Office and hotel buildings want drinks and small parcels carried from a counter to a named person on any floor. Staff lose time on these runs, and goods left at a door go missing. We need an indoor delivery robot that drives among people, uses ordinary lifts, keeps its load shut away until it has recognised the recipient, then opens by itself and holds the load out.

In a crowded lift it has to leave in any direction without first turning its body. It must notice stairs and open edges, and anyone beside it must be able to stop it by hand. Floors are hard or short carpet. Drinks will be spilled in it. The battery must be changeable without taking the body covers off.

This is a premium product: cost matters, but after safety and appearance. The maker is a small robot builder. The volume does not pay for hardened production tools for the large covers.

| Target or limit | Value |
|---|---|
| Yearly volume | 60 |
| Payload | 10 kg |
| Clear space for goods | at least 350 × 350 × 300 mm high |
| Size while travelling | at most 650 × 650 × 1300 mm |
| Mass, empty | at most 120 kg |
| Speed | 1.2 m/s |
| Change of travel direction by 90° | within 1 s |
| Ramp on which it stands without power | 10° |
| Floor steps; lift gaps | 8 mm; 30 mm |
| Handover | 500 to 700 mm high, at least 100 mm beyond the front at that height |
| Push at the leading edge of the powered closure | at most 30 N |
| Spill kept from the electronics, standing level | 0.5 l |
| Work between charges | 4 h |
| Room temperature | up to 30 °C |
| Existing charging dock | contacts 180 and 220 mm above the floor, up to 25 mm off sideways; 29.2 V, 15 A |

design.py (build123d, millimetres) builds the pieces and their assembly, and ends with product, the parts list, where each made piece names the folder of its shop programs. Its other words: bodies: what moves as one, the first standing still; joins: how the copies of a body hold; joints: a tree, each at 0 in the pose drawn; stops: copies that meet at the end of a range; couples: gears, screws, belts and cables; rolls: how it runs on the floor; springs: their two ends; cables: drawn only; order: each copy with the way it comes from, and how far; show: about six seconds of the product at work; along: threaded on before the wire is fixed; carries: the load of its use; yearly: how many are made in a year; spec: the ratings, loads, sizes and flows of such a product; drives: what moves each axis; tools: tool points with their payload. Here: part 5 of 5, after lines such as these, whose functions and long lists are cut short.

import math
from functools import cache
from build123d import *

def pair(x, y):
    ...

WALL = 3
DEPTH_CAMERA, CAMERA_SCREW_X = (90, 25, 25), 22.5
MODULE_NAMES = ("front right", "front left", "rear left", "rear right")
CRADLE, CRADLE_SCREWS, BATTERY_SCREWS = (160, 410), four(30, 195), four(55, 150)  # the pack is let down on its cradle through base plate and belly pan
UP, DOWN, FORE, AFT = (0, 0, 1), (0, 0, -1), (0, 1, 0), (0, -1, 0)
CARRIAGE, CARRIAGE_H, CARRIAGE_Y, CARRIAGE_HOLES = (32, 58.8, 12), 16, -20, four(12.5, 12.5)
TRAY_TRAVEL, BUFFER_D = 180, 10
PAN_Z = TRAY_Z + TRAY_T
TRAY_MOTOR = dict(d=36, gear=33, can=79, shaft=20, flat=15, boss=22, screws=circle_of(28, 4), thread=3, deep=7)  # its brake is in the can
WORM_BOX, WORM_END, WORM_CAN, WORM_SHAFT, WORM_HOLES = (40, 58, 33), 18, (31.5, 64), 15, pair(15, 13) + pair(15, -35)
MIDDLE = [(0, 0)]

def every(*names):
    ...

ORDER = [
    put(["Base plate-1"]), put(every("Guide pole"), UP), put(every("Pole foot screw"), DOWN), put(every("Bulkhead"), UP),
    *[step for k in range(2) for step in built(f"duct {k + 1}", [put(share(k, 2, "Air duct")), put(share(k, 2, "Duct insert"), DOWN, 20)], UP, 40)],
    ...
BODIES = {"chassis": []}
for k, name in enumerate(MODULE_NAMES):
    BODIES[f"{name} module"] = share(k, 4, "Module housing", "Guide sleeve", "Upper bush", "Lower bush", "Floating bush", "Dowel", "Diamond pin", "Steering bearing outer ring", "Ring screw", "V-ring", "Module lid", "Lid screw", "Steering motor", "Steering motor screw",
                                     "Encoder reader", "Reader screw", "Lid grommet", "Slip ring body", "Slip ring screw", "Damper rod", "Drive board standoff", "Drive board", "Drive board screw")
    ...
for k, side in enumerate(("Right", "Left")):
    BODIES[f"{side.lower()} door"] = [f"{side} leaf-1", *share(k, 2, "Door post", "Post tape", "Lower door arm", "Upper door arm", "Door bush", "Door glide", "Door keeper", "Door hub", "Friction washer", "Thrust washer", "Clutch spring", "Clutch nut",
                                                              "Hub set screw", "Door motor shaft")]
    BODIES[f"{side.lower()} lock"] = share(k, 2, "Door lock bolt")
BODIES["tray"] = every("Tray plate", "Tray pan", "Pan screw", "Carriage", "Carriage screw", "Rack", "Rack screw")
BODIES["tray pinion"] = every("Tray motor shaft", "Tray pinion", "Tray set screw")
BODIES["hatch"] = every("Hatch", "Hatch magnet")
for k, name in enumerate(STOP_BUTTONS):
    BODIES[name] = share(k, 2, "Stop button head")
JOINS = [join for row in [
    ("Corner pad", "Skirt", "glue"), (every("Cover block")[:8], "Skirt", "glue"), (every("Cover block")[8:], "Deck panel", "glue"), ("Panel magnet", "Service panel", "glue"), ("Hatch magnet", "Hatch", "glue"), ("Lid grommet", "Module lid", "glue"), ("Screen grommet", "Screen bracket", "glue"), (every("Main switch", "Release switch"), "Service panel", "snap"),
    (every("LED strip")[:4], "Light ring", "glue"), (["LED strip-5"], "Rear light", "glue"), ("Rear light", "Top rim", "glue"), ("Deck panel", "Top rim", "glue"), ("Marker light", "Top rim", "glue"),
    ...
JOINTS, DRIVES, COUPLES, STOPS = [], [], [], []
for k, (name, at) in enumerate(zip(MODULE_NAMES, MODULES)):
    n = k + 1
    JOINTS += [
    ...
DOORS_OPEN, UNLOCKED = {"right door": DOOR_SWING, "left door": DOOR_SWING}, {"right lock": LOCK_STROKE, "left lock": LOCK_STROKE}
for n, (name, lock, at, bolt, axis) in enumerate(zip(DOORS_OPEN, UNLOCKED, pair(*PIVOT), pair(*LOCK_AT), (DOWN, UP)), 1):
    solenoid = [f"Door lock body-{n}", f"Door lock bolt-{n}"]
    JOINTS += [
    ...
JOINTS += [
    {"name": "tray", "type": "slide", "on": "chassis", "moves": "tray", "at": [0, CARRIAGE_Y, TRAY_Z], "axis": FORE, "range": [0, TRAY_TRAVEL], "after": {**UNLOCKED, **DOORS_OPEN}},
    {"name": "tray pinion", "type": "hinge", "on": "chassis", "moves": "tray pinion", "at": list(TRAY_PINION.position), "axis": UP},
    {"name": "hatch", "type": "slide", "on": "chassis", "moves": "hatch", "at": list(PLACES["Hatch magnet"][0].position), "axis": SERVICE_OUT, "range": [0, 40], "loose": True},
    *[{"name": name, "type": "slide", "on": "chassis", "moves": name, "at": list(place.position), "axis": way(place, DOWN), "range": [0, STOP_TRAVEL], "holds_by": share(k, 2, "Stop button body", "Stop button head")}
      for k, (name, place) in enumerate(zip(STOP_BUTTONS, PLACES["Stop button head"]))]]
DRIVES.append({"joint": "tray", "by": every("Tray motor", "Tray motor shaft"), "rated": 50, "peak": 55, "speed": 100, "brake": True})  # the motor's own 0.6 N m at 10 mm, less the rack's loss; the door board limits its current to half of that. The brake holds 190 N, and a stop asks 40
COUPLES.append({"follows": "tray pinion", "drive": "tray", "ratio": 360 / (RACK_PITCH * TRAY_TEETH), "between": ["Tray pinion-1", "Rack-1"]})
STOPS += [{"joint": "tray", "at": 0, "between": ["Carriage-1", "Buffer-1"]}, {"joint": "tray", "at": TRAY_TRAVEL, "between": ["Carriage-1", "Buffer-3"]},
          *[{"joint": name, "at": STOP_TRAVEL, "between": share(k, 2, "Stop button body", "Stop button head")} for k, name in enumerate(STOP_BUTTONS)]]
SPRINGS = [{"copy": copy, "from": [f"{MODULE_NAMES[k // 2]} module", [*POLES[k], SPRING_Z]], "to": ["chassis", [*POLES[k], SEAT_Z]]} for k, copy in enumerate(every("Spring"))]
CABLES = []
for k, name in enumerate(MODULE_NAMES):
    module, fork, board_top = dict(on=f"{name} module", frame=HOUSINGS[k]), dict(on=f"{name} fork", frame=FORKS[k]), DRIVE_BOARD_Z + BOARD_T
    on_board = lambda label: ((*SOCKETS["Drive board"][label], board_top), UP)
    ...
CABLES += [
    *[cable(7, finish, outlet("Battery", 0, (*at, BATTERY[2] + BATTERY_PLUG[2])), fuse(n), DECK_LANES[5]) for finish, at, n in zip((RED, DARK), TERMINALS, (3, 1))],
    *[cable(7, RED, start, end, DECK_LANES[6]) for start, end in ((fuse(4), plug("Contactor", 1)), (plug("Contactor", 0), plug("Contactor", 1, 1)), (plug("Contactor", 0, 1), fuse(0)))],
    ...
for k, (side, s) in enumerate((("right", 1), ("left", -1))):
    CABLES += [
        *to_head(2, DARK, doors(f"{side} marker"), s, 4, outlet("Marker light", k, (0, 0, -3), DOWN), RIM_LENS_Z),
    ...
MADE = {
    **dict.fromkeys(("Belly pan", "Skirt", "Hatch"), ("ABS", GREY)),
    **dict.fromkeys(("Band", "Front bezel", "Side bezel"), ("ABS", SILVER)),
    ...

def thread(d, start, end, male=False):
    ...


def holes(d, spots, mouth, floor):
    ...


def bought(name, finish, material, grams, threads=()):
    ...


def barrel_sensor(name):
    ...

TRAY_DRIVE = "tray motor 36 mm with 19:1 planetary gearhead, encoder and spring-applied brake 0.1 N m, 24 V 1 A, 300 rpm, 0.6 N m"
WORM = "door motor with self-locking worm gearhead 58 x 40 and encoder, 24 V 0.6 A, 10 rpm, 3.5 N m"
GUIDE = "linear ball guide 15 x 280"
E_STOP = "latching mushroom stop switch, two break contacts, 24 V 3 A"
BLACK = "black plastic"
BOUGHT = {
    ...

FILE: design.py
    "Battery": bought("lithium iron phosphate battery pack 25.6 V 40 Ah, 100 A, with management board, protection, thermistor and a keyed touch-proof plug", "#27405e paint", "steel", 10000, holes(6, BATTERY_SCREWS, 0, 10)),
    "Fuse block": bought("fuse block 32 V, 100 A main fuse, 8 ways with resetting breakers, with return bar, terminals at the back", BLACK, "pa6", 260), "Contactor": bought("DC contactor 100 A with mirror contact, coil 24 V 3 W", BLACK, "pa6", 320),
    "Shunt regulator": bought("shunt regulator 31 V with braking resistor 2.7 ohm, 350 W for 10 s", "aluminium", "aluminium", 150),
    "Release battery": bought("nickel metal hydride battery pack 21.6 V 0.8 Ah with resetting fuse", "#27405e plastic", "PVC", 240),
    "Converter": bought("DC-DC converter 24 V in, 19 V or 12 V out, 120 W", "aluminium", "aluminium", 230),
    "Computer": bought("fanless computer with graphics processor, 19 V 60 W", "black anodised aluminium", "aluminium", 2400),
    "Safety controller": bought("two-channel safety controller with four relay outputs of 3 A, 24 V 3 W", "#e8c020 plastic", "PC", 220), "Router": bought("Wi-Fi and mobile router with two powered ports, 12 V 5 W", "aluminium", "aluminium", 170),
    "Inertial unit": bought("inertial unit 5 V 0.3 W", "#c0281e paint", "aluminium", 25), "Lidar": bought("2D lidar 12 V 3 W", BLACK, "PC", 170),
    "Antenna": bought("stub antenna on an M4 stud", BLACK, "ABS", 20, [thread(4, (0, 0, 0), (0, 0, -6), True)]),
    "Air filter": bought("washable mesh dust filter for 92 mm fans, its frame a flexible magnet", BLACK, "rubber-bonded ferrite magnet", 30),
    "Fan": bought("fan 60 x 25, 24 V 2 W, 11 l/s in free air, 50 Pa static", BLACK, "PBT", 60), "Speaker": bought("speaker 50 mm, 8 ohm 1 W", BLACK, "steel", 30),
    "Floor sensor": bought("time-of-flight floor sensor with switching output and plug, 24 V 0.3 W", BLACK, "ABS", 2), **dict.fromkeys(("Tray sensor", "Door sensor"), barrel_sensor("inductive sensor M8 x 1, 24 V")),
    "Depth camera": bought("stereo depth camera 90 x 25 x 25, 87 x 58 degrees, USB 5 V 2 W", BLACK, "aluminium", 75, holes(3, pair(CAMERA_SCREW_X, 0), 0, 5)),
    "Sonar": bought("ultrasonic sensor pair 84 x 44, 24 V 0.5 W", "#1c1c20 plastic", "ABS", 45), "Range sensor": bought("time-of-flight range sensor 5 V 0.3 W", BLACK, "ABS", 5),
    "Small camera": bought("camera module 14 mm, USB 5 V 1 W", BLACK, "ABS", 6), "Face camera": bought("barrel camera 14 mm, USB 5 V 1 W", BLACK, "ABS", 6),
    "Marker light": bought("LED marker bar 24 V 0.3 W", "white plastic", "PC", 2), "LED strip": bought("side-emitting LED strip 24 V 1.5 W", "white plastic", "FR4", 2),
    "Display": bought("11.6 inch touch display with cover glass, 12 V 6 W", "#15183a gloss plastic", "glass", 480),
    **dict.fromkeys(("Main switch", "Release switch"), bought("rocker switch 21 x 15, 1 pole, 10 A", BLACK, "pa6", 4)),
    "Stop button body": bought(E_STOP, BLACK, "pa6", 12, [thread(16, (0, 0, -10), (0, 0, -0.5), True)]), "Stop button head": bought(E_STOP, "#d0301e plastic", "pa6", 7), "Stop button nut": bought(E_STOP, "grey plastic", "pa6", 1, holes(16, MIDDLE, 0, 4)),
    "Rail": bought(GUIDE, "ground steel", "bearing steel", 297), "Carriage": bought(GUIDE, "ground steel", "bearing steel", 92, holes(3, CARRIAGE_HOLES, CARRIAGE_H, CARRIAGE_H - 4)),
    "Buffer": bought("stop pin 10 x 10, urethane on a steel core, M4 stud", "black rubber", "TPU", 4, [thread(4, (0, 0, 0), (0, 0, -5), True)]),
    "Tray motor": bought(TRAY_DRIVE, "grey zinc steel", "steel and zinc", 510, holes(3, TRAY_MOTOR["screws"], 0, -TRAY_MOTOR["deep"])), "Tray motor shaft": bought(TRAY_DRIVE, "steel", "steel C45", 11),
    "Door motor": bought(WORM, "zinc alloy", "zinc alloy", 405, holes(4, WORM_HOLES, 0, 6)), "Door motor shaft": bought(WORM, "steel", "steel", 10),
}
STEER = lambda *angles: {f"{name} steering": angle for name, angle in zip(MODULE_NAMES, angles)}

product = {
    "name": "Indoor delivery robot",
    "yearly": 60,
    "pieces": {**{name: {"folder": name.lower().replace(" ", "_"), "material": material, "finish": finish} for name, (material, finish) in MADE.items()}, **BOUGHT},
    "bodies": BODIES, "joins": JOINS, "joints": JOINTS, "drives": DRIVES, "couples": COUPLES, "stops": STOPS, "springs": SPRINGS, "cables": CABLES, "order": ORDER,
    "rolls": {"along": FORE, "wheels": [[f"{name} wheel", tread] for name, tread in zip(MODULE_NAMES, every("Tread"))]},
    "tools": [{"on": "Tray pan-1", "at": [0, 0, PAN_Z + WALL], "payload_kg": 10}],
    "carries": [{"on": ["Tray pan-1"], "newtons": 100}],
    "show": [
        {"move": STEER(-45, 45, -45, 45), "seconds": 0.6}, {"move": STEER(0, 0, 0, 0), "seconds": 0.6}, {"move": {"roll": 600}, "seconds": 1.4},
        {"move": UNLOCKED, "seconds": 0.2}, {"move": DOORS_OPEN, "seconds": 1.9}, {"move": {"tray": TRAY_TRAVEL}, "seconds": 1.8}, {"light": True, "seconds": 0.5}],
    "spec": {"size": [566, 566, 1175], "grams": 105000, "volts": 25.6, "watts": 800},
}
